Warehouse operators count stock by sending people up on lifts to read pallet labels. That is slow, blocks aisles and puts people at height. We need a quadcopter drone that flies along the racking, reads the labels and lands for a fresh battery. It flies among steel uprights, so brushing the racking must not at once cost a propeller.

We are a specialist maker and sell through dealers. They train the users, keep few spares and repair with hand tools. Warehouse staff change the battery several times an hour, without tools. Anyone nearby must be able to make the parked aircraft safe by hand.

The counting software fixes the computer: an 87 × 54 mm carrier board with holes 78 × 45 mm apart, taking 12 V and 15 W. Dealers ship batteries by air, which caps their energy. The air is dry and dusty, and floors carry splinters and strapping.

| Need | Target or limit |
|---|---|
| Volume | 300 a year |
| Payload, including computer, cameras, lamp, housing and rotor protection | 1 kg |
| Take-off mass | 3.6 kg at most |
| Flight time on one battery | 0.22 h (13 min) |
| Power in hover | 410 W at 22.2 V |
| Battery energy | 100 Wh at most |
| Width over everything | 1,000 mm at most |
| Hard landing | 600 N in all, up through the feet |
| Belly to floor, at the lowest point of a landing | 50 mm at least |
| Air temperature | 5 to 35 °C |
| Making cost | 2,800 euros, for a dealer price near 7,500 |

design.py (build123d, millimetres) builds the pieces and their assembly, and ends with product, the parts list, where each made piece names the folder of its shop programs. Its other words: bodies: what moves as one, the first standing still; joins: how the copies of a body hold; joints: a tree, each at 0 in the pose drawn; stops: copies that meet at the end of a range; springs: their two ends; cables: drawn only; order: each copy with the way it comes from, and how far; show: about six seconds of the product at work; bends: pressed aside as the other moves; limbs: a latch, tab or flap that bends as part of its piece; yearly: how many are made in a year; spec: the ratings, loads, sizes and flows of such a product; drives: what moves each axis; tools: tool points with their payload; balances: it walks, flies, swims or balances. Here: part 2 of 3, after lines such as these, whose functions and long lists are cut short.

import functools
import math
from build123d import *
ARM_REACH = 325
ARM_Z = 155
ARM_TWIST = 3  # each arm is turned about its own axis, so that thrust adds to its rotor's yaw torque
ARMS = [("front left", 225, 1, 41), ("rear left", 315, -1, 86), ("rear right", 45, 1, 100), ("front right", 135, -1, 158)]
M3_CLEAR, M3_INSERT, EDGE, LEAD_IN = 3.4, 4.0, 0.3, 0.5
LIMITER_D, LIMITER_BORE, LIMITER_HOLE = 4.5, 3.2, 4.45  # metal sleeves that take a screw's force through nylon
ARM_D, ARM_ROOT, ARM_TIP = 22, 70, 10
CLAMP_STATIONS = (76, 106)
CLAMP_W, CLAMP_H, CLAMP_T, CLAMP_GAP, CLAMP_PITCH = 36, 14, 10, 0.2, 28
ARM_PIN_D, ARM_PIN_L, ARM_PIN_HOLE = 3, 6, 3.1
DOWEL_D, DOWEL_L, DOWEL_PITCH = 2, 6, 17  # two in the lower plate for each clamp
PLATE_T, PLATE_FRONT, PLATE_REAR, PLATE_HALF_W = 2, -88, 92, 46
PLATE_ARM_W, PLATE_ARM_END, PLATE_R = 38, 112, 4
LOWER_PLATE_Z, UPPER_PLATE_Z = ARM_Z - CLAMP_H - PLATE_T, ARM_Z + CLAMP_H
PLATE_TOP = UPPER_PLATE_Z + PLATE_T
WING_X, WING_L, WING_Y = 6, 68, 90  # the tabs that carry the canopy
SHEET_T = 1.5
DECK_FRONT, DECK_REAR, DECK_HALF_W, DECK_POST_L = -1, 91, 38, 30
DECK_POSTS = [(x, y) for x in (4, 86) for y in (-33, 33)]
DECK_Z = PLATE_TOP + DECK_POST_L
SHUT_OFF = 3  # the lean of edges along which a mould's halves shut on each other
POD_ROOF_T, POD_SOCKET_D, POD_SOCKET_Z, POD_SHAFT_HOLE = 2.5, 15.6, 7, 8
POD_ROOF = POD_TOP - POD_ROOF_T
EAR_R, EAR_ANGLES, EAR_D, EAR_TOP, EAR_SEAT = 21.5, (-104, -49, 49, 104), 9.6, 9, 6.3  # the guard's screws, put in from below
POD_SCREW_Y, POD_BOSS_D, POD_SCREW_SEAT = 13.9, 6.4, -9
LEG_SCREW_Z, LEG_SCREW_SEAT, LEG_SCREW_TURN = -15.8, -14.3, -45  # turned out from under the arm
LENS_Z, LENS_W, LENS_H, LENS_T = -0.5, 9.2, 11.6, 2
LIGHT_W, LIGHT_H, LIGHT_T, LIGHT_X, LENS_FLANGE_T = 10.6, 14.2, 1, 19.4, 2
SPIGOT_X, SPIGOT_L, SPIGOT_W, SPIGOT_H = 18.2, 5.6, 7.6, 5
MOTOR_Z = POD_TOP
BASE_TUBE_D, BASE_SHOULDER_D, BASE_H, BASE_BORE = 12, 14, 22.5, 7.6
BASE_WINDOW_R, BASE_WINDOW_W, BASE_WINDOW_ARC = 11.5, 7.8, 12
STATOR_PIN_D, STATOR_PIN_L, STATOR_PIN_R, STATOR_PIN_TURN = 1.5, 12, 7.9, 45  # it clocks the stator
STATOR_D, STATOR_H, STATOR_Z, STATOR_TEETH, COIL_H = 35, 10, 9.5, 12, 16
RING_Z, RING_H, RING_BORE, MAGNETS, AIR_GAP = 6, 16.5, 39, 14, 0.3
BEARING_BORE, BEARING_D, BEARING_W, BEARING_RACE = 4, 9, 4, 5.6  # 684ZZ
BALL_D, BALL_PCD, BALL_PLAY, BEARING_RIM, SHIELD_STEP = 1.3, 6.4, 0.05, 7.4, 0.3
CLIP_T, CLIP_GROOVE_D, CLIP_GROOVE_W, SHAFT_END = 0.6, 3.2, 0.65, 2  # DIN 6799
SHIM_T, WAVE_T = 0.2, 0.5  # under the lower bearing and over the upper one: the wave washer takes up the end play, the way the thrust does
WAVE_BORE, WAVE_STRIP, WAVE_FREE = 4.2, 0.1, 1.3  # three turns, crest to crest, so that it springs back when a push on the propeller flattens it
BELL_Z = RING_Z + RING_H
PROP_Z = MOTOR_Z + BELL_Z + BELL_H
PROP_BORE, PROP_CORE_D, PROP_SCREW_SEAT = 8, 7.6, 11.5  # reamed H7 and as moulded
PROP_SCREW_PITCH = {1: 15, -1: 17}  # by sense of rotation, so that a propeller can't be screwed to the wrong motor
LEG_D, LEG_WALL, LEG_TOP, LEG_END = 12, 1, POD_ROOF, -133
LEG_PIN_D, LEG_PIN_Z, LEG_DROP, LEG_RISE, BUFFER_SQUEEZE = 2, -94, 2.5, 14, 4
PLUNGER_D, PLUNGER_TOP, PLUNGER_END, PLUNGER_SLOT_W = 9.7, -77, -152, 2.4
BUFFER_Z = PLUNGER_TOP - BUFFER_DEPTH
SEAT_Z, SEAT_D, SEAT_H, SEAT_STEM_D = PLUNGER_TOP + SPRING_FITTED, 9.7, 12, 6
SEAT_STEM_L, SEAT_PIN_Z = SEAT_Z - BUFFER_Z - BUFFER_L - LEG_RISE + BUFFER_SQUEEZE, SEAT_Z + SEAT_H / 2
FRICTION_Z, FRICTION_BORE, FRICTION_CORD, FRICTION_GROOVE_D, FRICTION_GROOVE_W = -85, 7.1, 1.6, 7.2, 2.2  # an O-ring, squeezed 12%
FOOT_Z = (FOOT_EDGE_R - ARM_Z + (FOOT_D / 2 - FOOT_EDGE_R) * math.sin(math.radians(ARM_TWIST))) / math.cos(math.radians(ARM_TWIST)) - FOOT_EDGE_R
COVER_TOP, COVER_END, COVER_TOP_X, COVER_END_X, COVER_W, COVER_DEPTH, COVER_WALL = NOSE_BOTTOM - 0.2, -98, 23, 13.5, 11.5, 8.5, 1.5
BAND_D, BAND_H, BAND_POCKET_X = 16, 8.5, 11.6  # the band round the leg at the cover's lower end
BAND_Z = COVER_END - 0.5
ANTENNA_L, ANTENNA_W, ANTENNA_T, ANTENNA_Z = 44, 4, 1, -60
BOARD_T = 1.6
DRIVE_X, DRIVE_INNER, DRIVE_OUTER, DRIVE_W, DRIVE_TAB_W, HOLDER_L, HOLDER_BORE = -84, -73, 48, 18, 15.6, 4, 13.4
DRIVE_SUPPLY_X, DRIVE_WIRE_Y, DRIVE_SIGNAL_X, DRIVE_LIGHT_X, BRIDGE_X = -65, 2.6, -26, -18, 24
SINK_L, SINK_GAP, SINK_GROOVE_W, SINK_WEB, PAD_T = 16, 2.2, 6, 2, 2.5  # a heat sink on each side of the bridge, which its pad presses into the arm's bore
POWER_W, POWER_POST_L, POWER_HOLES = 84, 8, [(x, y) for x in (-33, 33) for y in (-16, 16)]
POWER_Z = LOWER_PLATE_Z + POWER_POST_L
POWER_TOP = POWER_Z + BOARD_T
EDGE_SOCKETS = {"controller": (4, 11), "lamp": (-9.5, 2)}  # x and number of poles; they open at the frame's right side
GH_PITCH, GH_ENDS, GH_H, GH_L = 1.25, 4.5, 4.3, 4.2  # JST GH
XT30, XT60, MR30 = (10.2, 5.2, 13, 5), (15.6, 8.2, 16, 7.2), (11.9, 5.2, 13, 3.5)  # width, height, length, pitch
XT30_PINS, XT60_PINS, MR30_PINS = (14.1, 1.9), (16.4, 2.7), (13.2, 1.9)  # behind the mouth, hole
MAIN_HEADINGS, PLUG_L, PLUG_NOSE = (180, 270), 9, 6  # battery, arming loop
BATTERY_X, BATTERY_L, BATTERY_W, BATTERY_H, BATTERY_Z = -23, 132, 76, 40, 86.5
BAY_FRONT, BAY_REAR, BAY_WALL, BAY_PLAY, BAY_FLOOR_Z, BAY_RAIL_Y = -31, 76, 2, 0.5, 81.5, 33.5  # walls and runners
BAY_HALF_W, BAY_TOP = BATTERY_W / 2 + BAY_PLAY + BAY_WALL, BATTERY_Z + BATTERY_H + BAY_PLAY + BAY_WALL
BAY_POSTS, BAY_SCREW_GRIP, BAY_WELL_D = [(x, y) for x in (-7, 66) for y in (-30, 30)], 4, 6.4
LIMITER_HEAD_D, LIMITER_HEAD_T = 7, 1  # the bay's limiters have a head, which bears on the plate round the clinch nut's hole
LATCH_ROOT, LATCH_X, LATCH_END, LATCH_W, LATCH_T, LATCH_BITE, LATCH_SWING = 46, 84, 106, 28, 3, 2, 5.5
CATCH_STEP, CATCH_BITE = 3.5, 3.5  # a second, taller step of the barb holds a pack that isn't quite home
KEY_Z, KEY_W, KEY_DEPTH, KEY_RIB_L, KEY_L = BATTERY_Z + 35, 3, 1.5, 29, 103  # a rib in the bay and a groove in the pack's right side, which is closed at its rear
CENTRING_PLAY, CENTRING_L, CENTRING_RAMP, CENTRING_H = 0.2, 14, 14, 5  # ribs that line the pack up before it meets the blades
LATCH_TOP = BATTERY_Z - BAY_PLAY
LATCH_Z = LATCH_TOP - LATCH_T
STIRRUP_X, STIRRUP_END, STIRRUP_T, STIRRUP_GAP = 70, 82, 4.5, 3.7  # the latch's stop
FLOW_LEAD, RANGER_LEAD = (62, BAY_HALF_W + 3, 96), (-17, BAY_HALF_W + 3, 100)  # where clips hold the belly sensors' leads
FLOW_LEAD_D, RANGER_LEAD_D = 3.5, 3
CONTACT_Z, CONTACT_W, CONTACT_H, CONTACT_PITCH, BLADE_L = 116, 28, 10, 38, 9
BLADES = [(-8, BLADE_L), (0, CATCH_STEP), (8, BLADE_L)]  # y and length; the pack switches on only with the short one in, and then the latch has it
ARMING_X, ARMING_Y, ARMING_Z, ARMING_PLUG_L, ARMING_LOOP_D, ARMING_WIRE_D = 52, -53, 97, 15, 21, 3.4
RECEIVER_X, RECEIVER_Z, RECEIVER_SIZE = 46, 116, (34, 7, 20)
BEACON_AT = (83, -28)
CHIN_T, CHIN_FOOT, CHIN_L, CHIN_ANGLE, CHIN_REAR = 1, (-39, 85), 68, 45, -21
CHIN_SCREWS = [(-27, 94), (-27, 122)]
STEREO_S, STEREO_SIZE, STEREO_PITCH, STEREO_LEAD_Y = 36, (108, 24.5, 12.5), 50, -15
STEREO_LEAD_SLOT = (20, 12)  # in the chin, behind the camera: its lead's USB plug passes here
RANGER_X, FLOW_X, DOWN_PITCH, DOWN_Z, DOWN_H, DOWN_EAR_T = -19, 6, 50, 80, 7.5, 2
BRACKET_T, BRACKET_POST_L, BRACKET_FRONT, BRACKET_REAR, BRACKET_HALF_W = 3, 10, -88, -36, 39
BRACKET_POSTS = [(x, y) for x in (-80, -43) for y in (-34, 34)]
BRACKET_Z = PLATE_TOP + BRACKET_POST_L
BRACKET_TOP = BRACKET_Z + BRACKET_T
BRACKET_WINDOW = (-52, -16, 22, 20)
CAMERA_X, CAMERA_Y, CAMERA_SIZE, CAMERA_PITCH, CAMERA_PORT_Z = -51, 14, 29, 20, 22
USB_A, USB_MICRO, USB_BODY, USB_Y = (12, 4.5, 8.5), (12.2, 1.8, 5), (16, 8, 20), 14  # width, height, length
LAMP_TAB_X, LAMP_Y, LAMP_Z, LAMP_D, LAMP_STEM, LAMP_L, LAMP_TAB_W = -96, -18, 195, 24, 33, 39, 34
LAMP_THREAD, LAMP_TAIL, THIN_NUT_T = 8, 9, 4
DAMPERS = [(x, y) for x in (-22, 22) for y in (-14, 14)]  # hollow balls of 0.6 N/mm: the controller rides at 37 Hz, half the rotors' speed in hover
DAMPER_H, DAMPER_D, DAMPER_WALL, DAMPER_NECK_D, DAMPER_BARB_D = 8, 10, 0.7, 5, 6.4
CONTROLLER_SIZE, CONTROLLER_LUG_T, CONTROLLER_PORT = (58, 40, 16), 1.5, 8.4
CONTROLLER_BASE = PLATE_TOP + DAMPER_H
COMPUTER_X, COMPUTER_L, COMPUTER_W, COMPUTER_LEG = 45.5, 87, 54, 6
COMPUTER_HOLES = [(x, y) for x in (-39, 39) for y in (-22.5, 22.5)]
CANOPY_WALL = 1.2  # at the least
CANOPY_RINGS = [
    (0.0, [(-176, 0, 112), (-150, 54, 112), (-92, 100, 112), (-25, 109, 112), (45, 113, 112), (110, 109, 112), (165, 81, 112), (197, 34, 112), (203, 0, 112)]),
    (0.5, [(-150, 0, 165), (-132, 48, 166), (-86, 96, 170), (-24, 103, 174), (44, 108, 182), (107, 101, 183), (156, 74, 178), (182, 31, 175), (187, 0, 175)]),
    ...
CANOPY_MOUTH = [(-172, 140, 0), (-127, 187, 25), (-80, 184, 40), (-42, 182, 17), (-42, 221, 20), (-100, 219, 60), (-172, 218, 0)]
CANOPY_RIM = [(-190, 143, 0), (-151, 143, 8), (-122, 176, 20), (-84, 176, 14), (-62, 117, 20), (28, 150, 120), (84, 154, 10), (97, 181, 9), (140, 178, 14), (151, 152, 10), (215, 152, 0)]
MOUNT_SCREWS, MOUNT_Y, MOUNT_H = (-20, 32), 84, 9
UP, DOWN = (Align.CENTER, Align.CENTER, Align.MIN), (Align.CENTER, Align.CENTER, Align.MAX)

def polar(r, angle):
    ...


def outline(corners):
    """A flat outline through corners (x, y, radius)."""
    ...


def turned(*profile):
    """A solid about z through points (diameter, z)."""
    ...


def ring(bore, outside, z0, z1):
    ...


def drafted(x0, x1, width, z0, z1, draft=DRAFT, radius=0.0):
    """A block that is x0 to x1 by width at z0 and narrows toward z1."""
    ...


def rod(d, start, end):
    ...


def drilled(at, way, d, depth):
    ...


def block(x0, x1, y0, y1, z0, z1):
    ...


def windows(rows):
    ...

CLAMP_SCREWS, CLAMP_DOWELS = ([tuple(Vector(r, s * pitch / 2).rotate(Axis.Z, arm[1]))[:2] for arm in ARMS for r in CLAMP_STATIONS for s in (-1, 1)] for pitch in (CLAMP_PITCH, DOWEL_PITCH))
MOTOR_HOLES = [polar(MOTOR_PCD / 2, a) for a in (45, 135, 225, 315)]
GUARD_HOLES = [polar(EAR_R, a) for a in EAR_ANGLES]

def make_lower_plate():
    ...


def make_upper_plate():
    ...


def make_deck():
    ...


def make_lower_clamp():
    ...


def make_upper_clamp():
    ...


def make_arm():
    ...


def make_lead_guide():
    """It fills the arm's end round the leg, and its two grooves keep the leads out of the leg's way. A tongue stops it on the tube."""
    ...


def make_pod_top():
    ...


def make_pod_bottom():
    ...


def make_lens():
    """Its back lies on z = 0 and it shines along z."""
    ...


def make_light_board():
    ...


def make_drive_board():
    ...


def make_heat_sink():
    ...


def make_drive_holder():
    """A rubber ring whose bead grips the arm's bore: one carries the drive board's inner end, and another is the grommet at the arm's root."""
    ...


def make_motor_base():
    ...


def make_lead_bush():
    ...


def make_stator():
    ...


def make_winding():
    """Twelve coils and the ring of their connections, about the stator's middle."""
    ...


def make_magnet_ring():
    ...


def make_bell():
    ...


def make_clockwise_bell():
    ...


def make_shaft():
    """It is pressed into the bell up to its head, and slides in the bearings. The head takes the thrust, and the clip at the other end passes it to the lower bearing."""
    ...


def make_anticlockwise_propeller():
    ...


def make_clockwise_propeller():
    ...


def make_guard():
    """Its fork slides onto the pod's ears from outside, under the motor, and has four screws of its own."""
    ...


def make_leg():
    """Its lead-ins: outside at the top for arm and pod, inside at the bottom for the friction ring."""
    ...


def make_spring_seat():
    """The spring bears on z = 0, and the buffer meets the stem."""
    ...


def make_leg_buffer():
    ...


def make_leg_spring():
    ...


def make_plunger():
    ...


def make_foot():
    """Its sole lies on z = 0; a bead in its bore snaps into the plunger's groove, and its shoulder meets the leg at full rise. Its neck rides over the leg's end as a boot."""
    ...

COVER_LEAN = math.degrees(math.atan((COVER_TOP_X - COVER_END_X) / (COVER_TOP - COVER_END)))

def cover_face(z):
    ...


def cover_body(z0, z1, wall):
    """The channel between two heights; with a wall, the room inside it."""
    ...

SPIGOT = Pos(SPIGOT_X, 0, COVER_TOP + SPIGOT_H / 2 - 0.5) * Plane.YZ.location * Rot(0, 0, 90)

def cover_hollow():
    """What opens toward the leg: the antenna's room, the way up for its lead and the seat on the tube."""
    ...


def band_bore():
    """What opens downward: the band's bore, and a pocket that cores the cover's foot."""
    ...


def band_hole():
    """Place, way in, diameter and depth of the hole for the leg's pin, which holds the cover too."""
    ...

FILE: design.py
def cover_moulding():
    with BuildPart() as part:
        with Locations((0, 0, BAND_Z)):
            Cylinder(BAND_D / 2, BAND_H, align=UP)
        split(bisect_by=Plane((BAND_D / 2, 0, BAND_Z + BAND_H)).rotated((0, -SHUT_OFF, 0)), keep=Keep.BOTTOM)
        add(cover_body(COVER_END, COVER_TOP, 0))
        add(SPIGOT * drafted(-SPIGOT_H / 2 - 0.5, SPIGOT_H / 2 + 0.5, SPIGOT_W, -SPIGOT_L / 2, SPIGOT_L / 2, draft=1))
        add([cover_hollow(), band_bore()], mode=Mode.SUBTRACT)
    return part.part


def make_antenna_cover():
    with BuildPart() as part:
        add(cover_moulding())
        add(drilled(*band_hole()), mode=Mode.SUBTRACT)
    return part.part


# ---------------------------------------------------------------- canopy


def canopy_grid():
    """Closed rings of points from rim to crown; the corner at each given ring is rounded by its blend."""
    rings = [(blend, [Vector(x, -y, z) for x, y, z in half] + [Vector(x, y, z) for x, y, z in half[-2:0:-1]]) for blend, half in CANOPY_RINGS]
    line = [rings[0][1]]
    for (_, below), (blend, ring), (_, above) in zip(rings, rings[1:], rings[2:]):
        line += [[p + (a - p) * blend * (1 - k / 12) ** 2 + (b - p) * blend * (k / 12) ** 2 for a, p, b in zip(below, ring, above)] for k in range(12)]
    line.append(rings[-1][1])
    steps = [sum((q - p).length for p, q in zip(a, b)) for a, b in zip(line, line[1:])]
    grid, count = [], 40
    for i in range(count):
        s, k = sum(steps) * i / (count - 1), 0
        while k < len(steps) - 1 and s > steps[k]:
            s, k = s - steps[k], k + 1
        grid.append([p + (q - p) * (s / steps[k]) for p, q in zip(line[k], line[k + 1])])
    return grid


@functools.cache
def canopy_body(inset=0.0):
    """The untrimmed canopy as a solid; with an inset, the room inside it."""
    grid, wires = canopy_grid(), []
    for i, ring in enumerate(grid):
        below, above = grid[max(i - 1, 0)], grid[min(i + 1, len(grid) - 1)]
        points = []
        for k, p in enumerate(ring):
            out = (ring[(k + 1) % len(ring)] - ring[k - 1]).cross(above[k] - below[k]).normalized()
            if i == 0:
                out = Vector(out.X, out.Y, 0) / (out.X**2 + out.Y**2)
            if i == len(grid) - 1:
                out = Vector(0, 0, 1)
            points.append(p - out * inset)
        wires.append(Wire([Edge.make_spline(points, periodic=True, parameters=list(range(len(points) + 1)))]))
    return Solid.make_loft(wires)


def canopy_trims():
    """What the router takes away, seen from the side: the mouth, and all below the rim with its arches for the arms."""
    return outline(CANOPY_MOUTH), outline(CANOPY_RIM + [(CANOPY_RIM[-1][0], 100, 0), (CANOPY_RIM[0][0], 100, 0)])


def make_canopy():
    with BuildPart() as part:
        add(canopy_body(), clean=False)
        for trim in canopy_trims():
            extrude(Plane.XZ * trim, amount=150, both=True, mode=Mode.SUBTRACT, clean=False)
        add(canopy_body(CANOPY_WALL), mode=Mode.SUBTRACT, clean=False)
    return part.part


def canopy_mount(side):
    """A rail that is glued inside the canopy and takes two inserts."""
    with BuildPart() as part:
        with BuildSketch(Plane.XY.offset(PLATE_TOP)):
            with Locations((WING_X, side * (MOUNT_Y + 15))):
                RectangleRounded(WING_L - 4, 40, 3)
            with Locations((WING_X, side * (MOUNT_Y - 2))):
                RectangleRounded(MOUNT_SCREWS[1] - MOUNT_SCREWS[0] - 11, 24, 4, mode=Mode.SUBTRACT)
        extrude(amount=MOUNT_H)
        add(canopy_body(CANOPY_WALL + 0.2), mode=Mode.INTERSECT, clean=False)
        with Locations([(x, side * MOUNT_Y, PLATE_TOP) for x in MOUNT_SCREWS]):
            Cylinder(M3_INSERT / 2, MOUNT_H - 1.5, align=UP, mode=Mode.SUBTRACT)
    return part.part


def make_left_canopy_mount():
    return canopy_mount(-1)


def make_right_canopy_mount():
    return canopy_mount(1)


# ---------------------------------------------------------------- belly and nose

DOWN_SCREWS = [(x, s * DOWN_PITCH / 2) for x in (RANGER_X, FLOW_X) for s in (-1, 1)]
CHIN_FACE = Plane((CHIN_FOOT[0], 0, CHIN_FOOT[1]), x_dir=(0, -1, 0), z_dir=(-math.sin(math.radians(CHIN_ANGLE)), 0, -math.cos(math.radians(CHIN_ANGLE))))
CHIN_HALF_W = BAY_HALF_W + 0.25 + CHIN_T


def lead_clip(d):
    """An open eye along z that a lead is pushed into from +y."""
    with BuildPart() as part:
        with BuildSketch():
            Circle(d / 2 + 1.4)
            Rectangle(d, d / 2 + 2.4, align=(Align.CENTER, Align.MAX))
            Circle(d / 2 + 0.1, mode=Mode.SUBTRACT)
            Polygon((-0.35 * d, 0), (0.35 * d, 0), (0.45 * d, d), (-0.45 * d, d), align=None, mode=Mode.SUBTRACT)
        extrude(amount=2.5, both=True)
    return part.part


def make_battery_bay():
    floor, inner, slot = BAY_FLOOR_Z + BAY_WALL, BAY_HALF_W - BAY_WALL, LATCH_W / 2 + 1.5
    socket_y, socket_z0, socket_z1 = XT60[0] / 2 + EDGE, ARMING_Z - XT60[1] / 2 - 0.05, ARMING_Z + XT60[1] / 2 + BAY_PLAY
    rib, stop, catch = LATCH_ROOT - 3, LATCH_Z - STIRRUP_GAP, LATCH_X + CATCH_STEP
    with BuildPart() as part:
        add(block(BAY_FRONT, BAY_REAR, -BAY_HALF_W, BAY_HALF_W, BAY_FLOOR_Z, BAY_TOP))
        fillet(part.edges().filter_by(Axis.X), 3)
        add(block(BATTERY_X, BAY_REAR, -inner, inner, floor, BAY_TOP - BAY_WALL), mode=Mode.SUBTRACT)
        chamfer(part.faces().sort_by(Axis.X)[-1].inner_wires()[0].edges(), 0.6)
        with BuildSketch(Plane.XZ.offset(-inner)):  # runners with a lead-in
            Polygon((BATTERY_X, floor), (BAY_REAR - 1, floor), (BAY_REAR - 6, BATTERY_Z), (BATTERY_X, BATTERY_Z), align=None)
        mirror(extrude(amount=inner - BAY_RAIL_Y), Plane.XZ)
        with BuildSketch(Plane.XY.offset(BATTERY_Z + 2.5)):  # centring ribs
            face, ramp = BATTERY_W / 2 + CENTRING_PLAY, BATTERY_X + CENTRING_L
            Polygon((BATTERY_X, face), (ramp, face), (ramp + CENTRING_RAMP, inner), (BATTERY_X, inner), align=None)
            mirror(about=Plane.XZ)
        extrude(amount=CENTRING_H)
        with BuildSketch(Plane.XY.offset(KEY_Z - KEY_W / 2)):  # the key stands at the mouth
            with Locations((BAY_REAR - 1, inner)):
                Rectangle(KEY_RIB_L, KEY_DEPTH + BAY_PLAY, align=Align.MAX)
        extrude(amount=KEY_W)
        with BuildSketch(Plane.XY.offset(BAY_TOP)):  # the roof is open between the posts
            with Locations((BATTERY_X + 45, 0)):
                RectangleRounded(90, 44, 3)
            with Locations(((BAY_POSTS[0][0] + BAY_POSTS[-1][0]) / 2, 0)):
                RectangleRounded(50, 66, 6)
        extrude(amount=-BAY_WALL, mode=Mode.SUBTRACT)
        with BuildSketch(Plane.XZ):  # side windows
            with Locations((6, BATTERY_Z + BATTERY_H / 2)):
                RectangleRounded(36, 24, 8)
        extrude(amount=BAY_HALF_W, both=True, mode=Mode.SUBTRACT)
        with Locations([(x, y, BAY_TOP) for x, y in BAY_POSTS]):
            Cone(7, 5.5, LOWER_PLATE_Z - BAY_TOP, align=UP)
        with Locations([(x, y, LOWER_PLATE_Z) for x, y in BAY_POSTS]):
            CounterBoreHole(LIMITER_HOLE / 2, (LIMITER_HEAD_D + BAY_PLAY) / 2, LIMITER_HEAD_T, BAY_SCREW_GRIP)
        with Locations([(x, y, LOWER_PLATE_Z - BAY_SCREW_GRIP) for x, y in BAY_POSTS]):  # the screws go in from below, through the floor
            Cylinder(BAY_WELL_D / 2, LOWER_PLATE_Z - BAY_FLOOR_Z, align=DOWN, mode=Mode.SUBTRACT)
        # the latch is a tongue on a cross rib, with a barb and a finger pad; a stirrup under it stops it
        add(block(rib - 14, rib, -inner, inner, floor, LATCH_TOP))
        with BuildSketch(Plane.YZ.offset(STIRRUP_X)):
            half = [(slot + 3, stop - STIRRUP_T), (inner, stop), (inner, floor)]
            Polygon(*half, *[(-y, z) for y, z in reversed(half)], align=None)
        extrude(amount=STIRRUP_END - STIRRUP_X)
        add(block(rib, STIRRUP_END, -slot, slot, stop, LATCH_TOP), mode=Mode.SUBTRACT)
        with BuildSketch(Plane.XZ):
            Polygon((rib, LATCH_Z - 1), (rib + 1, LATCH_Z), (LATCH_END, LATCH_Z), (LATCH_END, LATCH_Z + 1), (LATCH_END - 4, LATCH_TOP), (catch + 10, LATCH_TOP), (catch + 1, BATTERY_Z + CATCH_BITE),
                    (catch, BATTERY_Z + CATCH_BITE), (catch, BATTERY_Z + LATCH_BITE), (LATCH_X, BATTERY_Z + LATCH_BITE), (LATCH_X, LATCH_TOP), (rib, LATCH_TOP), align=None)
        extrude(amount=LATCH_W / 2, both=True)
        with Locations([(x, y, DOWN_Z) for x, y in DOWN_SCREWS]):
            Cylinder(M3_INSERT, LATCH_TOP - DOWN_Z, align=UP)
            Cylinder(M3_INSERT / 2, 5, align=UP, mode=Mode.SUBTRACT)
        add(block(BAY_FRONT, BATTERY_X, -CONTACT_W / 2 - EDGE, CONTACT_W / 2 + EDGE, CONTACT_Z - CONTACT_H / 2 - EDGE, CONTACT_Z + CONTACT_H / 2 + EDGE), mode=Mode.SUBTRACT)
        add(block(BAY_FRONT, BATTERY_X, -29, 29, floor + 4, CONTACT_Z - 9), mode=Mode.SUBTRACT)
        for side in (-1, 1):
            add(rod(M3_INSERT, (BAY_FRONT, side * CONTACT_PITCH / 2, CONTACT_Z), (BATTERY_X, side * CONTACT_PITCH / 2, CONTACT_Z)), mode=Mode.SUBTRACT)
            for x, z in CHIN_SCREWS:
                add(rod(M3_INSERT, (x, side * BAY_HALF_W, z), (x, side * (BAY_HALF_W - 7), z)), mode=Mode.SUBTRACT)
        add(block(ARMING_X - XT60[2] + 3, ARMING_X, ARMING_Y - socket_y - 1.6, -BAY_HALF_W, socket_z0 - 1.6, socket_z1 + 1.6))
        add(block(ARMING_X - XT60[2], ARMING_X, ARMING_Y - socket_y, ARMING_Y + socket_y, socket_z0, socket_z1), mode=Mode.SUBTRACT)
        add([Pos(FLOW_LEAD) * Rot(0, 90, 0) * lead_clip(FLOW_LEAD_D), Pos(RANGER_LEAD) * lead_clip(RANGER_LEAD_D)])
    return part.part


def chin_point(s, depth):
    """x and z of a point s up the chin's slope and depth behind its face."""
    p = CHIN_FACE.from_local_coords((0, s, -depth))
    return p.X, p.Z


def chin_cheek():
    """A cheek from the side, from the end of its bend."""
    low, high = chin_point(0, 2 * CHIN_T), chin_point(CHIN_L, 2 * CHIN_T)
    return outline([(*low, 0), (CHIN_REAR, low[1], 4), (CHIN_REAR, BAY_TOP - 1, 4), (*chin_point(CHIN_L, 6), 3), (*high, 0)])


def chin_holes():
    with BuildSketch() as sketch:
        with Locations((0, STEREO_S)), GridLocations(STEREO_PITCH, 0, 2, 1):
            Circle(M3_CLEAR / 2)
        with Locations((-STEREO_LEAD_Y, STEREO_S)):
            SlotOverall(*STEREO_LEAD_SLOT, rotation=90)
    return sketch.sketch


def make_chin():
    with BuildPart() as part:
        with BuildSketch(Plane(CHIN_FACE.origin, x_dir=CHIN_FACE.x_dir, z_dir=CHIN_FACE.y_dir)):  # the face and its two bends
            RectangleRounded(2 * CHIN_HALF_W, 20, 2 * CHIN_T, align=(Align.CENTER, Align.MIN))
            with Locations((0, CHIN_T)):
                RectangleRounded(2 * (CHIN_HALF_W - CHIN_T), 20, CHIN_T, align=(Align.CENTER, Align.MIN), mode=Mode.SUBTRACT)
            Rectangle(4 * CHIN_HALF_W, 4 * CHIN_T, mode=Mode.INTERSECT)
        extrude(amount=CHIN_L)
        for y in (CHIN_HALF_W, CHIN_T - CHIN_HALF_W):
            extrude(Plane.XZ.offset(-y) * chin_cheek(), amount=CHIN_T, dir=(0, -1, 0))
        extrude(CHIN_FACE * chin_holes(), amount=CHIN_T, both=True, mode=Mode.SUBTRACT)
        for x, z in CHIN_SCREWS:
            add(rod(M3_CLEAR, (x, -50, z), (x, 50, z)), mode=Mode.SUBTRACT)
    return part.part


CAMERA_SCREWS = [(CAMERA_X + s * CAMERA_PITCH / 2, CAMERA_Y) for s in (-1, 1)]


def bracket_floor():
    """The nose bracket's flat part, as far as the bend of the lamp's tab."""
    with BuildSketch() as sketch:
        with Locations(((BRACKET_FRONT + BRACKET_REAR) / 2, 0)):
            RectangleRounded(BRACKET_REAR - BRACKET_FRONT, 2 * BRACKET_HALF_W, PLATE_R)
        with Locations((LAMP_TAB_X + 2 * BRACKET_T, LAMP_Y)):
            Rectangle(20, LAMP_TAB_W, align=(Align.MIN, Align.CENTER))
        add(windows([BRACKET_WINDOW]), mode=Mode.SUBTRACT)
        with Locations(BRACKET_POSTS + CAMERA_SCREWS):
            Circle(M3_CLEAR / 2, mode=Mode.SUBTRACT)
    return sketch.sketch


def bracket_tab():
    """The lamp's tab, from the end of its bend upward along y."""
    rise = LAMP_Z - BRACKET_Z - 2 * BRACKET_T
    return outline([(-LAMP_TAB_W / 2, 0, 0), (LAMP_TAB_W / 2, 0, 0), (LAMP_TAB_W / 2 - 6, rise + 10, 6), (6 - LAMP_TAB_W / 2, rise + 10, 6)])


def lamp_hole():
    """Place, way in, diameter and depth of the hole for the lamp's stem M8."""
    return (LAMP_TAB_X, LAMP_Y, LAMP_Z - BRACKET_Z), (1, 0, 0), LAMP_THREAD + 0.2, 2 * BRACKET_T + 1


def make_nose_bracket():
    with BuildPart() as part:
        extrude(bracket_floor(), amount=BRACKET_T)
        with BuildSketch(Plane.XZ.offset(-LAMP_Y)):
            with Locations((LAMP_TAB_X + 2 * BRACKET_T, 2 * BRACKET_T)):
                Circle(2 * BRACKET_T)
                Circle(BRACKET_T, mode=Mode.SUBTRACT)
                Rectangle(2 * BRACKET_T, 2 * BRACKET_T, align=Align.MAX, mode=Mode.INTERSECT)
        extrude(amount=LAMP_TAB_W / 2, both=True)
        extrude(Plane.YZ.shift_origin((0, LAMP_Y, 2 * BRACKET_T)).offset(LAMP_TAB_X) * bracket_tab(), amount=BRACKET_T, dir=(1, 0, 0))
        add(drilled(*lamp_hole()), mode=Mode.SUBTRACT)
    return part.part


def make_power_board():
    with BuildPart() as part:
        with BuildSketch():
            RegularPolygon(POWER_W / 2, 8, major_radius=False, rotation=22.5)
            with Locations(POWER_HOLES):
                Circle(3.2 / 2, mode=Mode.SUBTRACT)
            for headings, size, (setback, d) in (([arm[1] for arm in ARMS], XT30, XT30_PINS), (MAIN_HEADINGS, XT60, XT60_PINS)):
                with Locations([Rot(0, 0, heading) * Pos(POWER_W / 2 - setback, 0) for heading in headings]), GridLocations(0, size[3], 1, 2):
                    Circle(d / 2, mode=Mode.SUBTRACT)
        extrude(amount=BOARD_T)
    return part.part


# ---------------------------------------------------------------- bought units


def make_battery():
    """Its contacts face -x at x = 0; button and charge lights are on the other end, over a finger recess at the latch."""
    slot_z, notch = CONTACT_Z - BATTERY_Z, LATCH_X - BATTERY_X - 0.6
    with BuildPart() as part:
        add(block(0, BATTERY_L, -BATTERY_W / 2, BATTERY_W / 2, 0, BATTERY_H))
        fillet(part.edges(), 2.5)
        add(block(notch, BATTERY_L, -LATCH_W / 2 - 1, LATCH_W / 2 + 1, 0, 10), mode=Mode.SUBTRACT)
        with BuildSketch(Plane.XY.offset(slot_z)):  # the contacts' slots, each with a funnel
            for y, length in BLADES:
                Polygon((0, y - 1.5), (1.5, y - 0.5), (length + 1, y - 0.5), (length + 1, y + 0.5), (1.5, y + 0.5), (0, y + 1.5), align=None)
        extrude(amount=3.5, both=True, mode=Mode.SUBTRACT)
        with Locations((0, BATTERY_W / 2, KEY_Z - BATTERY_Z)):
            Box(KEY_L, 2 * (KEY_DEPTH + BAY_PLAY), KEY_W + 2 * BAY_PLAY, align=(Align.MIN, Align.CENTER, Align.CENTER), mode=Mode.SUBTRACT)
        add(rod(13, (BATTERY_L - 0.8, -18, 22), (BATTERY_L, -18, 22)), mode=Mode.SUBTRACT)
        add(rod(10, (BATTERY_L - 1, -18, 22), (BATTERY_L + 0.6, -18, 22)))
        with Locations((BATTERY_L, 12, 22)), GridLocations(0, 8, 1, 4):
            Box(1.2, 2.5, 10, mode=Mode.SUBTRACT)
        with Locations((BATTERY_L - 14, 0, BATTERY_H / 2)), GridLocations(5, BATTERY_W, 3, 2):
            Box(2.5, 2, 24, mode=Mode.SUBTRACT)
    return part.part


def make_battery_contact():
    """x = 0 lies on the bay's front."""
    depth = BATTERY_X - BAY_FRONT
    with BuildPart() as part:
        with BuildSketch(Plane.YZ):
            SlotOverall(CONTACT_PITCH + CONTACT_H, CONTACT_H)
            with GridLocations(CONTACT_PITCH, 0, 2, 1):
                Circle(M3_CLEAR / 2, mode=Mode.SUBTRACT)
        extrude(amount=-2)
        add(block(0, depth - 0.2, -CONTACT_W / 2, CONTACT_W / 2, -CONTACT_H / 2, CONTACT_H / 2))
        with BuildSketch():
            for y, length in BLADES:
                tip = depth + length
                Polygon((0, y - 0.5), (tip - 1, y - 0.5), (tip, y - 0.15), (tip, y + 0.15), (tip - 1, y + 0.5), (0, y + 0.5), align=None)
        extrude(amount=3, both=True)
        for side in (-1, 1):
            add(rod(5, (-7, side * XT60[3] / 2, 0), (0, side * XT60[3] / 2, 0)))
    return part.part


def keyed_section(width, height):
    return outline([(-width / 2, -height / 2, 0.6), (width / 2 - height / 4, -height / 2, 0), (width / 2, -height / 4, 0), (width / 2, height / 4, 0), (width / 2 - height / 4, height / 2, 0), (-width / 2, height / 2, 0.6)])


def make_socket(size):
    """An XT or MR socket whose mouth lies at x = 0 and faces +x."""
    width, height, length, _ = size
    with BuildPart() as part:
        add(block(-length, 0, -width / 2, width / 2, -height / 2, height / 2))
        extrude(Plane.YZ * keyed_section(width - 1.6, height - 1.6), amount=PLUG_NOSE + 0.5, dir=(-1, 0, 0), mode=Mode.SUBTRACT)
    return part.part


def make_plug(size, length=PLUG_L):
    width, height, _, _ = size
    with BuildPart() as part:
        extrude(Plane.YZ * keyed_section(width, height), amount=length, dir=(1, 0, 0))
        extrude(Plane.YZ * keyed_section(width - 1.58, height - 1.58), amount=PLUG_NOSE, dir=(-1, 0, 0))
        with Locations((length / 2, 0, -height / 2), (length / 2, 0, height / 2)), GridLocations(2.4, 0, 3, 1):
            Box(1.2, width / 2, 0.8, mode=Mode.SUBTRACT)
    return part.part


def make_phase_plug():
    width, height, _, _ = MR30
    with BuildPart() as part:
        with BuildSketch(Plane.YZ):
            SlotOverall(width, height)
        extrude(amount=PLUG_L)
        extrude(Plane.YZ * keyed_section(width - 1.58, height - 1.58), amount=PLUG_NOSE, dir=(-1, 0, 0))
    return part.part


def make_arming_plug():
    """A finger pulls it toward the tail by its loop."""
    with BuildPart() as part:
        add(make_plug(XT60, ARMING_PLUG_L))
        with Locations((ARMING_PLUG_L + ARMING_LOOP_D / 2 - 0.5, 0, 0)):
            Torus(ARMING_LOOP_D / 2, ARMING_WIRE_D / 2, rotation=(90, 0, 0))
    return part.part


def mouth(width, height, depth):
    """A plug's nose, or the room for it, behind x = 0."""
    return block(-depth, 0, -width / 2, width / 2, -height / 2, height / 2)


def make_signal_socket(poles):
    width = GH_ENDS + GH_PITCH * (poles - 1)
    with BuildPart() as part:
        add(mouth(width, GH_H, GH_L))
        add(mouth(width - 1.6, GH_H - 1.4, GH_L - 0.8), mode=Mode.SUBTRACT)
    return part.part


def make_signal_plug(poles):
    width = GH_ENDS + GH_PITCH * (poles - 1)
    with BuildPart() as part:
        add(mouth(width - 1.58, GH_H - 1.38, GH_L - 1))
        add(Pos(GH_L, 0, 0) * mouth(width - 0.6, GH_H - 0.4, GH_L))
    return part.part


def make_usb_plug(nose):
    width, height, length = USB_BODY
    with BuildPart() as part:
        with BuildSketch(Plane.YZ):
            RectangleRounded(width, height, 2)
        extrude(amount=length)
        chamfer(part.edges().group_by(Axis.X)[-1], 1.5)
        add(mouth(nose[0] + 0.02, nose[1] + 0.02, nose[2] - 0.3))
    return part.part


def make_thermal_pad():
    with BuildPart() as part:
        Box(SINK_L, SINK_L, PAD_T, align=UP)
    return part.part


def make_flight_controller():
    length, width, height = CONTROLLER_SIZE
    with BuildPart() as part:
        with BuildSketch():
            RectangleRounded(length, width, 5)
        extrude(amount=height)
        chamfer(part.edges().group_by(Axis.Z)[-1], 2)
        with BuildSketch(Plane.XY.offset(CONTROLLER_LUG_T)):  # a lug at each corner
            with Locations([(x + math.copysign(5, x), y + math.copysign(5, y)) for x, y in DAMPERS]):
                RectangleRounded(19.6, 19.6, 4.8)
        extrude(amount=height, mode=Mode.SUBTRACT)
        with Locations(DAMPERS):
            Hole(DAMPER_NECK_D / 2)
        with Locations((0, 0, height / 2)), GridLocations(CONTROLLER_PORT, width, 4, 2):
            Box(7, 2, 4.4, mode=Mode.SUBTRACT)
        with BuildSketch(Plane.XY.offset(height)):
            RegularPolygon(7, 3, rotation=180)
        extrude(amount=-0.5, mode=Mode.SUBTRACT)
    return part.part


def make_damper():
    """A hollow ball with a barbed neck at each end, for the plate below and the controller's lug above."""
    neck, shoulder, lug, bore = DAMPER_NECK_D / 2, DAMPER_BARB_D / 2 + 0.5, DAMPER_H + CONTROLLER_LUG_T, DAMPER_NECK_D / 2 - 1
    with BuildPart() as part:
        with BuildSketch(Plane.XZ):
            with BuildLine():
                Polyline((shoulder, 0), (neck, 0), (neck, -PLATE_T), (DAMPER_BARB_D / 2, -PLATE_T), (neck - 0.4, -PLATE_T - 1.5), (bore, -PLATE_T - 1.5), (bore, 1), (shoulder - DAMPER_WALL, 1))
                Polyline((shoulder, DAMPER_H), (neck, DAMPER_H), (neck, lug), (DAMPER_BARB_D / 2, lug), (neck - 0.4, lug + 1.5), (bore, lug + 1.5), (bore, DAMPER_H - 1), (shoulder - DAMPER_WALL, DAMPER_H - 1))
                ThreePointArc((shoulder, 0), (DAMPER_D / 2, DAMPER_H / 2), (shoulder, DAMPER_H))
                ThreePointArc((shoulder - DAMPER_WALL, 1), (DAMPER_D / 2 - DAMPER_WALL, DAMPER_H / 2), (shoulder - DAMPER_WALL, DAMPER_H - 1))
            make_face()
        revolve(axis=Axis.Z)
    return part.part


def make_carrier_board():
    top = COMPUTER_LEG + BOARD_T
    with BuildPart() as part:
        with BuildSketch(Plane.XY.offset(COMPUTER_LEG)):
            RectangleRounded(COMPUTER_L, COMPUTER_W, 3)
        extrude(amount=BOARD_T)
        with Locations(COMPUTER_HOLES):
            Cylinder(2.75, COMPUTER_LEG, align=UP)
            Cylinder(3 / 2, COMPUTER_LEG, align=UP, mode=Mode.SUBTRACT)
        with Locations((0, 0, top)), GridLocations(COMPUTER_L - 10, 2 * USB_Y, 2, 2):  # USB sockets
            Box(10, 14, 7, align=UP)
        add([Rot(0, 0, turn) * Pos(COMPUTER_L / 2, y, top + 3.5) * mouth(*USB_A) for turn in (0, 180) for y in (-USB_Y, USB_Y)], mode=Mode.SUBTRACT)
        with Locations((0, 0, top)):
            Box(50, 8, 4, align=UP)
        with Locations((-5, 0, COMPUTER_LEG)), GridLocations(0, 20, 1, 2):  # supply and serial sockets
            Box(8, 6, 3, align=DOWN)
    return part.part


def make_processor_module():
    with BuildPart() as part:
        Box(64, 50, 9, align=UP)
        with Locations((0, 0, 9)), GridLocations(0, 4.8, 1, 11):
            Box(64, 1.6, 11, align=UP)
    return part.part


def make_fan():
    with BuildPart() as part:
        with BuildSketch():
            RectangleRounded(40, 40, 3)
            Circle(19, mode=Mode.SUBTRACT)
            Circle(9)
            with PolarLocations(13.5, 7):
                Rectangle(14, 2, rotation=25)
        extrude(amount=8)
    return part.part


def make_label_camera():
    half = CAMERA_SIZE / 2
    with BuildPart() as part:
        Box(CAMERA_SIZE + 1, CAMERA_SIZE, CAMERA_SIZE, align=UP)
        chamfer(part.edges().filter_by(Axis.X), 1.5)
        with Locations(Pos(-half, 0, half) * Rot(0, -90, 0)):
            add(turned((0, 0), (22, 0), (22, 4), (26, 4), (26, 10), (24, 10), (24, 13), (26, 13), (26, 21), (21, 21), (17, 18), (0, 19.5)))
        add(Pos(half + 0.5, 0, CAMERA_PORT_Z) * mouth(*USB_MICRO), mode=Mode.SUBTRACT)
        with GridLocations(CAMERA_PITCH, 0, 2, 1):
            Cylinder(3 / 2, 6, align=UP, mode=Mode.SUBTRACT)
    return part.part


def make_stereo_camera():
    length, height, depth = STEREO_SIZE
    with BuildPart() as part:
        with BuildSketch():
            RectangleRounded(length, height, 6)
        extrude(amount=depth)
        fillet(part.edges().group_by(Axis.Z)[-1], 1.5)
        with Locations((0, 0, depth)), GridLocations(64, 0, 2, 1):
            add(turned((0, -0.3), (8, -1.6), (17, -0.6), (18, 0), (0, 0)), mode=Mode.SUBTRACT)
        with GridLocations(STEREO_PITCH, 0, 2, 1):
            Cylinder(3 / 2, 6, align=UP, mode=Mode.SUBTRACT)
    return part.part


def downward_sensor(length, width, height, eyes, eye_d):
    """It hangs from z = 0 by two ears and looks down."""
    with BuildPart() as part:
        with BuildSketch():
            RectangleRounded(length, width, 3)
        extrude(amount=-height)
        with Locations([(0, y, -height) for y in eyes]):
            add(turned((0, 0), (eye_d, 0), (eye_d, -3.5), (eye_d - 2, -3.5), (eye_d - 3, -2), (0, -2.8)))
        with BuildSketch():
            SlotCenterToCenter(DOWN_PITCH, 8, rotation=90)
            with GridLocations(0, DOWN_PITCH, 1, 2):
                Circle(M3_CLEAR / 2, mode=Mode.SUBTRACT)
        extrude(amount=-DOWN_EAR_T)
    return part.part


def make_rangefinder():
    return downward_sensor(19, 42, DOWN_H, (-9, 9), 14)


def make_flow_camera():
    return downward_sensor(26, 38, DOWN_H, (0,), 16)

def make_lamp():
    """The collar of its hollow stem bears on the tab at z = 0, and it shines along z."""
    back, front = LAMP_STEM, LAMP_STEM + LAMP_L
    with BuildPart() as part:
        add(turned((0, -LAMP_TAIL), (LAMP_THREAD, -LAMP_TAIL), (LAMP_THREAD, 0), (LAMP_THREAD + 5, 0), (LAMP_THREAD + 5, THIN_NUT_T), (LAMP_THREAD, THIN_NUT_T), (LAMP_THREAD, back), (LAMP_D - 4, back + 7), (LAMP_D, back + 9), (LAMP_D, front), (LAMP_D - 3, front), (LAMP_D - 6, front - 3), (0, front - 1)))
        with Locations([(0, 0, back + 12 + 4 * k) for k in range(5)]):
            add(turned((LAMP_D - 7, 0), (LAMP_D + 1, 0), (LAMP_D + 1, 2), (LAMP_D - 7, 2)), mode=Mode.SUBTRACT)
    return part.part


def make_receiver():
    with BuildPart() as part:
        Box(*RECEIVER_SIZE)
        fillet(part.edges().filter_by(Axis.Y), 2)
    return part.part


def make_link_light():
    return turned((0, 0), (4, 0), (4, 1), (2.4, 2), (0, 2.3))


def make_beacon():
    with BuildPart() as part:
        Cylinder(6, 9, align=DOWN)
        fillet(part.edges().group_by(Axis.Z)[0], 4.5)
        Cylinder(4, 10, align=UP)
    return part.part


def make_antenna():
    with BuildPart() as part:
        Box(ANTENNA_T, ANTENNA_W, ANTENNA_L, align=(Align.MAX, Align.CENTER, Align.CENTER))
    return part.part


# ---------------------------------------------------------------- standard parts


def headed(profile, key, depth):
    with BuildPart() as part:
        add(turned(*profile))
        with BuildSketch(Plane.XY.offset(profile[-1][1])):
            RegularPolygon(key / 2, 6, major_radius=False)
        extrude(amount=-depth, mode=Mode.SUBTRACT)
    return part.part


def make_button_screw(length):
    return headed([(0, -length), (2.3, -length), (3, 0.36 - length), (3, 0), (5.7, 0), (5.7, 0.25), (5.2, 0.66), (4, 1.25), (2.5, 1.65), (0, 1.65)], 2, 1.1)


def make_cap_screw(length):
    return headed([(0, -length), (2.3, -length), (3, 0.36 - length), (3, 0), (5.5, 0), (5.5, 2.7), (5, 3), (0, 3)], 2.5, 1.65)


def make_tapping_screw(d, length):
    head, height = 1.9 * d, 0.83 * d
    with BuildPart() as part:
        add(turned((0, -length), (0.2 * d, -length), (d, 0.8 * d - length), (d, 0), (head, 0), (head, 0.58 * height), (0.66 * head, height), (0, height)))
        with Locations((0, 0, height)), PolarLocations(0, 2, 0, 180):
            Box(0.5 * head, 0.12 * head, height, mode=Mode.SUBTRACT)
    return part.part


def make_dowel(d, length):
    e = d / 10
    return turned((0, 0), (d - 2 * e, 0), (d, e), (d, length - e), (d - 2 * e, length), (0, length))


def make_hexagon(flats, bore, length):
    with BuildPart() as part:
        with BuildSketch():
            RegularPolygon(flats / 2, 6, major_radius=False)
            Circle(bore / 2, mode=Mode.SUBTRACT)
        extrude(amount=length)
    return part.part


def make_limiter(length):
    return ring(LIMITER_BORE, LIMITER_D, 0, length)


def make_headed_limiter(length):
    neck = length - LIMITER_HEAD_T
    return turned((LIMITER_BORE, 0), (LIMITER_D, 0), (LIMITER_D, neck), (LIMITER_HEAD_D, neck), (LIMITER_HEAD_D, length), (LIMITER_BORE, length))


def make_o_ring(bore, cord):
    with BuildPart() as part:
        Torus((bore + cord) / 2, cord / 2)
    return part.part


def make_inner_ring():
    """The balls run in its groove, and so keep it in the bearing."""
    with BuildPart() as part:
        add(ring(BEARING_BORE, BEARING_RACE, 0, BEARING_W))
        with Locations((0, 0, BEARING_W / 2)):
            Torus(BALL_PCD / 2, BALL_D / 2 + BALL_PLAY, mode=Mode.SUBTRACT)
    return part.part


def make_outer_ring():
    with BuildPart() as part:
        add(ring(BEARING_RIM, BEARING_D, 0, BEARING_W))
        add(ring(BEARING_RACE + 2 * BALL_PLAY, BEARING_RIM, SHIELD_STEP, BEARING_W - SHIELD_STEP))
        with Locations((0, 0, BEARING_W / 2)):
            Torus(BALL_PCD / 2, BALL_D / 2)
    return part.part


def make_clinch_nut():
    return turned((3, -0.9), (4.2, -0.9), (4.2, 0), (6.3, 0), (6.3, 1.5), (3, 1.5))


def make_clip():
    with BuildPart() as part:
        add(ring(CLIP_GROOVE_D, 7, 0, CLIP_T))
        add(block(0, 4, -1.35, 1.35, 0, CLIP_T), mode=Mode.SUBTRACT)
    return part.part


# ---------------------------------------------------------------- places

FLIP = Rot(180, 0, 0)
ALONG_X, AGAINST_X = Rot(0, 90, 0), Rot(0, -90, 0)
ROOTS = [Rot(0, 0, heading) * Pos(0, 0, ARM_Z) for _, heading, _, _ in ARMS]
PODS = [root * Pos(ARM_REACH, 0, 0) * Rot(arm[2] * ARM_TWIST, 0, 0) for root, arm in zip(ROOTS, ARMS)]
MOTORS = [pod * Pos(0, 0, MOTOR_Z) for pod in PODS]
ROTORS = [motor * Rot(0, 0, arm[3]) for motor, arm in zip(MOTORS, ARMS)]
PROPS = [rotor * Pos(0, 0, PROP_Z - MOTOR_Z) for rotor in ROTORS]
CLAMPS = [root * Pos(r, 0, 0) for root in ROOTS for r in CLAMP_STATIONS]
PROP_SCREWS = [place * Pos(side * PROP_SCREW_PITCH[arm[2]] / 2, 0, 0) for place, arm in zip(PROPS, ARMS) for side in (-1, 1)]
SINKS = [pod * Pos(DRIVE_X + BRIDGE_X, 0, 0) * Rot(turn, 0, 0) for pod in PODS for turn in (0, 180)]
PHASE_PORTS = [pod * Pos(DRIVE_X + DRIVE_OUTER, 0, (BOARD_T + MR30[1]) / 2) for pod in PODS]
EDGE_PORTS = {name: Pos(x, POWER_W / 2, POWER_TOP + GH_H / 2) * Rot(0, 0, 90) for name, (x, _) in EDGE_SOCKETS.items()}
BEARING_LEVELS = (0, BASE_H - BEARING_W)
DRIVE_PORTS = [Rot(0, 0, arm[1]) * Pos(POWER_W / 2, 0, POWER_TOP + XT30[1] / 2) for arm in ARMS]
MAIN_PORTS = [Rot(0, 0, heading) * Pos(POWER_W / 2, 0, POWER_TOP + XT60[1] / 2) for heading in MAIN_HEADINGS]
ARMING = Pos(ARMING_X, ARMING_Y, ARMING_Z)
COMPUTER = Pos(COMPUTER_X, 0, DECK_Z + SHEET_T)
CARRIER_TOP = DECK_Z + SHEET_T + COMPUTER_LEG + BOARD_T
USB_PORTS = [Pos(COMPUTER_X, 0, CARRIER_TOP + 3.5) * Rot(0, 0, turn) * Pos(COMPUTER_L / 2, y, 0) for turn, y in ((0, USB_Y), (0, -USB_Y), (180, USB_Y))]  # label, flow and stereo cameras
CAMERA_PORT = Pos(CAMERA_X + CAMERA_SIZE / 2 + 0.5, CAMERA_Y, BRACKET_TOP + CAMERA_PORT_Z)
STEREO = CHIN_FACE.location * Pos(0, STEREO_S, 0)
RECEIVER = Pos(RECEIVER_X, -BAY_HALF_W - RECEIVER_SIZE[1] / 2, RECEIVER_Z)
CHIN_PLACES = [Pos(x, side * BAY_HALF_W, z) * Rot(-90 * side, 0, 0) for side in (-1, 1) for x, z in CHIN_SCREWS]
DOWN_PLACES = [Pos(x, y, DOWN_Z) * FLIP for x, y in DOWN_SCREWS]
CONTACT_PLACES = [Pos(BAY_FRONT, side * CONTACT_PITCH / 2, CONTACT_Z) * AGAINST_X for side in (-1, 1)]

if __name__ == "__main__":
    arm, lower_clamp, upper_clamp, pod_top, pod_bottom, guard = make_arm(), make_lower_clamp(), make_upper_clamp(), make_pod_top(), make_pod_bottom(), make_guard()
    lens, light_board, drive_board, drive_holder = make_lens(), make_light_board(), make_drive_board(), make_drive_holder()
    lead_guide, heat_sink, thermal_pad, phase_socket, phase_plug, usb_plug = make_lead_guide(), make_heat_sink(), make_thermal_pad(), make_socket(MR30), make_phase_plug(), make_usb_plug(USB_A)
    motor_base, stator, winding, magnet_ring, shaft, clip = make_motor_base(), make_stator(), make_winding(), make_magnet_ring(), make_shaft(), make_clip()
    anticlockwise_bell, clockwise_bell, anticlockwise, clockwise = make_bell(), make_clockwise_bell(), make_anticlockwise_propeller(), make_clockwise_propeller()
    motor_limiter, propeller_limiter, bay_limiter = make_limiter(POD_ROOF_T), make_limiter(PROP_SCREW_SEAT), make_headed_limiter(BAY_SCREW_GRIP)
    lead_bush, leg_buffer, friction_ring, wave_washer = make_lead_bush(), make_leg_buffer(), make_o_ring(FRICTION_BORE, FRICTION_CORD), ring(WAVE_BORE, BEARING_RACE, 0, WAVE_T)
    leg, spring_seat, leg_spring, plunger, foot, cover, antenna = make_leg(), make_spring_seat(), make_leg_spring(), make_plunger(), make_foot(), make_antenna_cover(), make_antenna()
    inner_ring, outer_ring = make_inner_ring(), make_outer_ring()
    shim, insert, power_post, damper = ring(BEARING_BORE + 0.05, 6, 0, SHIM_T), ring(3, M3_INSERT, -4, 0), ring(3, 4.2, 0, POWER_POST_L), make_damper()
    deck_post, bracket_post = make_hexagon(5.5, 3, DECK_POST_L), make_hexagon(5.5, 3, BRACKET_POST_L)
    arm_pin, clamp_dowel, stator_pin = make_dowel(ARM_PIN_D, ARM_PIN_L), make_dowel(DOWEL_D, DOWEL_L), make_dowel(STATOR_PIN_D, STATOR_PIN_L)
    leg_pin, seat_pin = make_dowel(LEG_PIN_D, BAND_D), make_dowel(LEG_PIN_D, LEG_D)
    m3x6, m3x8, m3x16 = (make_button_screw(length) for length in (6, 8, 16))
    m3x22, pod_screw, guard_screw, leg_screw = make_cap_screw(22), make_tapping_screw(2.9, 16), make_tapping_screw(2.9, 9.5), make_tapping_screw(2.2, 13)
    clinch_nut, thin_nut = make_clinch_nut(), make_hexagon(13, 8, THIN_NUT_T)
    drive_socket, drive_plug, main_socket, main_plug = make_socket(XT30), make_plug(XT30), make_socket(XT60), make_plug(XT60)
    assembly = Compound(children=[
        Pos(0, 0, LOWER_PLATE_Z) * make_lower_plate(),  # Lower plate-1
        Pos(0, 0, UPPER_PLATE_Z) * make_upper_plate(),  # Upper plate-1
        *[place * lower_clamp for place in CLAMPS],  # Lower clamp
        *[place * FLIP * upper_clamp for place in CLAMPS],  # Upper clamp
        *[root * Pos(CLAMP_STATIONS[spec[2] < 0], 0, -CLAMP_H) * arm_pin for root, spec in zip(ROOTS, ARMS)],  # Arm pin
        *[Pos(x, y, LOWER_PLATE_Z) * clamp_dowel for x, y in CLAMP_DOWELS],  # Clamp dowel
        *[Pos(x, y, PLATE_TOP) * m3x8 for x, y in CLAMP_SCREWS],  # Plate screw
        *[Pos(x, y, LOWER_PLATE_Z) * FLIP * m3x22 for x, y in CLAMP_SCREWS],  # Clamp screw
        *[pod * arm for pod in PODS],  # Arm
        *[pod * lead_guide for pod in PODS],  # Lead guide
        *[pod * pod_top for pod in PODS],  # Pod top
        *[pod * pod_bottom for pod in PODS],  # Pod bottom
        *[pod * Pos(0, side * POD_SCREW_Y, POD_SCREW_SEAT) * FLIP * pod_screw for pod in PODS for side in (-1, 1)],  # Pod screw
        *[pod * Pos(LIGHT_X + LIGHT_T, 0, LENS_Z) * ALONG_X * lens for pod in PODS],  # Lens
        *[pod * Pos(LIGHT_X, 0, LENS_Z) * ALONG_X * light_board for pod in PODS],  # Light board
        *[pod * Pos(DRIVE_X, 0, -BOARD_T / 2) * drive_board for pod in PODS],  # Drive board
        *[pod * Pos(DRIVE_X + DRIVE_INNER, 0, 0) * ALONG_X * drive_holder for pod in PODS],  # Drive holder
        *[place * Pos(0, 0, BOARD_T / 2) * thermal_pad for place in SINKS],  # Thermal pad
        *[place * heat_sink for place in SINKS],  # Heat sink
        *[port * phase_socket for port in PHASE_PORTS],  # Phase socket
        *[port * phase_plug for port in PHASE_PORTS],  # Phase plug
        *[root * Pos(ARM_ROOT - 0.6, 0, 0) * ALONG_X * drive_holder for root in ROOTS],  # Arm grommet
        *[pod * guard for pod in PODS],  # Guard
        *[pod * Pos(x, y, EAR_SEAT) * FLIP * guard_screw for pod in PODS for x, y in GUARD_HOLES],  # Guard screw
        *[motor * motor_base for motor in MOTORS],  # Motor base
        *[pod * Pos(x, y, POD_ROOF) * motor_limiter for pod in PODS for x, y in MOTOR_HOLES],  # Motor limiter
        *[pod * Pos(x, y, POD_ROOF) * FLIP * m3x8 for pod in PODS for x, y in MOTOR_HOLES],  # Motor screw
        *[motor * Pos(*polar(STATOR_PIN_R, STATOR_PIN_TURN)) * stator_pin for motor in MOTORS],  # Stator pin
        *[motor * Pos(BASE_WINDOW_R, 0, 0) * lead_bush for motor in MOTORS],  # Lead bush
        *[motor * Pos(0, 0, STATOR_Z) * stator for motor in MOTORS],  # Stator
        *[motor * Pos(0, 0, STATOR_Z + STATOR_H / 2) * winding for motor in MOTORS],  # Winding
        *[motor * Pos(0, 0, z) * outer_ring for motor in MOTORS for z in BEARING_LEVELS],  # Bearing outer ring
        *[rotor * Pos(0, 0, z) * inner_ring for rotor in ROTORS for z in BEARING_LEVELS],  # Bearing inner ring
        *[rotor * Pos(0, 0, RING_Z) * magnet_ring for rotor in ROTORS],  # Magnet ring
        *[rotor * Pos(0, 0, BELL_Z) * anticlockwise_bell for rotor in ROTORS[0::2]],  # Bell
        *[rotor * Pos(0, 0, BELL_Z) * clockwise_bell for rotor in ROTORS[1::2]],  # Clockwise bell
        *[rotor * Pos(0, 0, BASE_H) * wave_washer for rotor in ROTORS],  # Wave washer
        *[rotor * Pos(0, 0, -SHIM_T - SHAFT_END) * shaft for rotor in ROTORS],  # Shaft
        *[rotor * Pos(0, 0, -SHIM_T) * shim for rotor in ROTORS],  # Shim
        *[rotor * Pos(0, 0, -SHIM_T - CLIP_GROOVE_W) * clip for rotor in ROTORS],  # Clip
        *[place * anticlockwise for place in PROPS[0::2]],  # Anticlockwise propeller
        *[place * clockwise for place in PROPS[1::2]],  # Clockwise propeller
        *[place * propeller_limiter for place in PROP_SCREWS],  # Propeller limiter
        *[place * Pos(0, 0, PROP_SCREW_SEAT) * m3x16 for place in PROP_SCREWS],  # Propeller screw
        *[pod * leg for pod in PODS],  # Leg
        *[pod * Rot(0, 0, LEG_SCREW_TURN) * Pos(LEG_SCREW_SEAT, 0, LEG_SCREW_Z) * AGAINST_X * leg_screw for pod in PODS],  # Leg screw
        *[pod * Pos(0, 0, SEAT_Z) * spring_seat for pod in PODS],  # Spring seat
        *[pod * Pos(0, 0, PLUNGER_TOP) * leg_spring for pod in PODS],  # Leg spring
        *[pod * plunger for pod in PODS],  # Plunger
        *[pod * Pos(0, 0, BUFFER_Z) * leg_buffer for pod in PODS],  # Leg buffer
        *[pod * Pos(0, 0, FRICTION_Z) * friction_ring for pod in PODS],  # Friction ring
        *[pod * Pos(0, BAND_D / 2, LEG_PIN_Z) * Rot(90, 0, 0) * leg_pin for pod in PODS],  # Leg pin
        *[pod * Pos(0, LEG_D / 2, SEAT_PIN_Z) * Rot(90, 0, 0) * seat_pin for pod in PODS],  # Seat pin
        *[pod * Pos(0, 0, FOOT_Z) * foot for pod in PODS],  # Foot
        *[pod * cover for pod in PODS],  # Antenna cover
        *[pod * Pos(cover_face(ANTENNA_Z) - COVER_WALL - 0.05, 0, ANTENNA_Z) * Rot(0, COVER_LEAN, 0) * antenna for pod in PODS],  # Antenna
        *[Pos(x, y, LOWER_PLATE_Z) * power_post for x, y in POWER_HOLES],  # Power board post
        Pos(0, 0, POWER_Z) * make_power_board(),  # Power board-1
        *[Pos(x, y, POWER_TOP) * m3x6 for x, y in POWER_HOLES],  # Power board screw
        *[port * drive_socket for port in DRIVE_PORTS],  # Drive socket
        *[port * drive_plug for port in DRIVE_PORTS],  # Drive plug
        *[port * main_socket for port in MAIN_PORTS],  # Main socket
        *[port * main_plug for port in MAIN_PORTS],  # Main plug
        EDGE_PORTS["controller"] * make_signal_socket(EDGE_SOCKETS["controller"][1]),  # Controller socket-1
        EDGE_PORTS["controller"] * make_signal_plug(EDGE_SOCKETS["controller"][1]),  # Controller plug-1
        EDGE_PORTS["lamp"] * make_signal_socket(EDGE_SOCKETS["lamp"][1]),  # Lamp socket-1
        EDGE_PORTS["lamp"] * make_signal_plug(EDGE_SOCKETS["lamp"][1]),  # Lamp plug-1
        Location() * make_battery_bay(),  # Battery bay-1
        *[place * insert for place in DOWN_PLACES + CHIN_PLACES + CONTACT_PLACES],  # Bay insert
        *[Pos(x, y, LOWER_PLATE_Z + PLATE_T) * clinch_nut for x, y in BAY_POSTS],  # Bay nut
        *[Pos(x, y, LOWER_PLATE_Z - BAY_SCREW_GRIP) * bay_limiter for x, y in BAY_POSTS],  # Bay limiter
        *[Pos(x, y, LOWER_PLATE_Z - BAY_SCREW_GRIP) * FLIP * m3x8 for x, y in BAY_POSTS],  # Bay screw
        Pos(BAY_FRONT, 0, CONTACT_Z) * make_battery_contact(),  # Battery contact-1
        *[place * Pos(0, 0, 2) * m3x6 for place in CONTACT_PLACES],  # Contact screw
        Pos(BATTERY_X, 0, BATTERY_Z) * make_battery(),  # Battery-1
        ARMING * make_socket(XT60),  # Arming socket-1
        ARMING * make_arming_plug(),  # Arming plug-1
        RECEIVER * make_receiver(),  # Receiver-1
        RECEIVER * Pos(4, -RECEIVER_SIZE[1] / 2, 4) * Rot(90, 0, 0) * make_link_light(),  # Link light-1
        Pos(*BEACON_AT, LOWER_PLATE_Z) * make_beacon(),  # Beacon-1
        Pos(*BEACON_AT, LOWER_PLATE_Z + PLATE_T) * thin_nut,  # Beacon nut-1
        Location() * make_chin(),  # Chin-1
        *[place * Pos(0, 0, CHIN_HALF_W - BAY_HALF_W) * m3x6 for place in CHIN_PLACES],  # Chin screw
        STEREO * make_stereo_camera(),  # Stereo camera-1
        Pos(RANGER_X, 0, DOWN_Z) * make_rangefinder(),  # Rangefinder-1
        Pos(FLOW_X, 0, DOWN_Z) * make_flow_camera(),  # Flow camera-1
        *[STEREO * Pos(side * STEREO_PITCH / 2, 0, -CHIN_T) * FLIP * m3x6 for side in (-1, 1)],  # Stereo screw
        *[place * Pos(0, 0, DOWN_EAR_T) * m3x6 for place in DOWN_PLACES],  # Sensor screw
        *[Pos(x, y, PLATE_TOP) * damper for x, y in DAMPERS],  # Damper
        Pos(0, 0, CONTROLLER_BASE) * make_flight_controller(),  # Flight controller-1
        *[Pos(x, y, PLATE_TOP) * deck_post for x, y in DECK_POSTS],  # Deck post
        *[Pos(x, y, PLATE_TOP) * bracket_post for x, y in BRACKET_POSTS],  # Bracket post
        *[Pos(x, y, UPPER_PLATE_Z) * FLIP * m3x6 for x, y in DECK_POSTS + BRACKET_POSTS],  # Post screw
        Pos(0, 0, DECK_Z) * make_deck(),  # Deck-1
        *[Pos(x, y, DECK_Z + SHEET_T) * m3x6 for x, y in DECK_POSTS],  # Deck screw
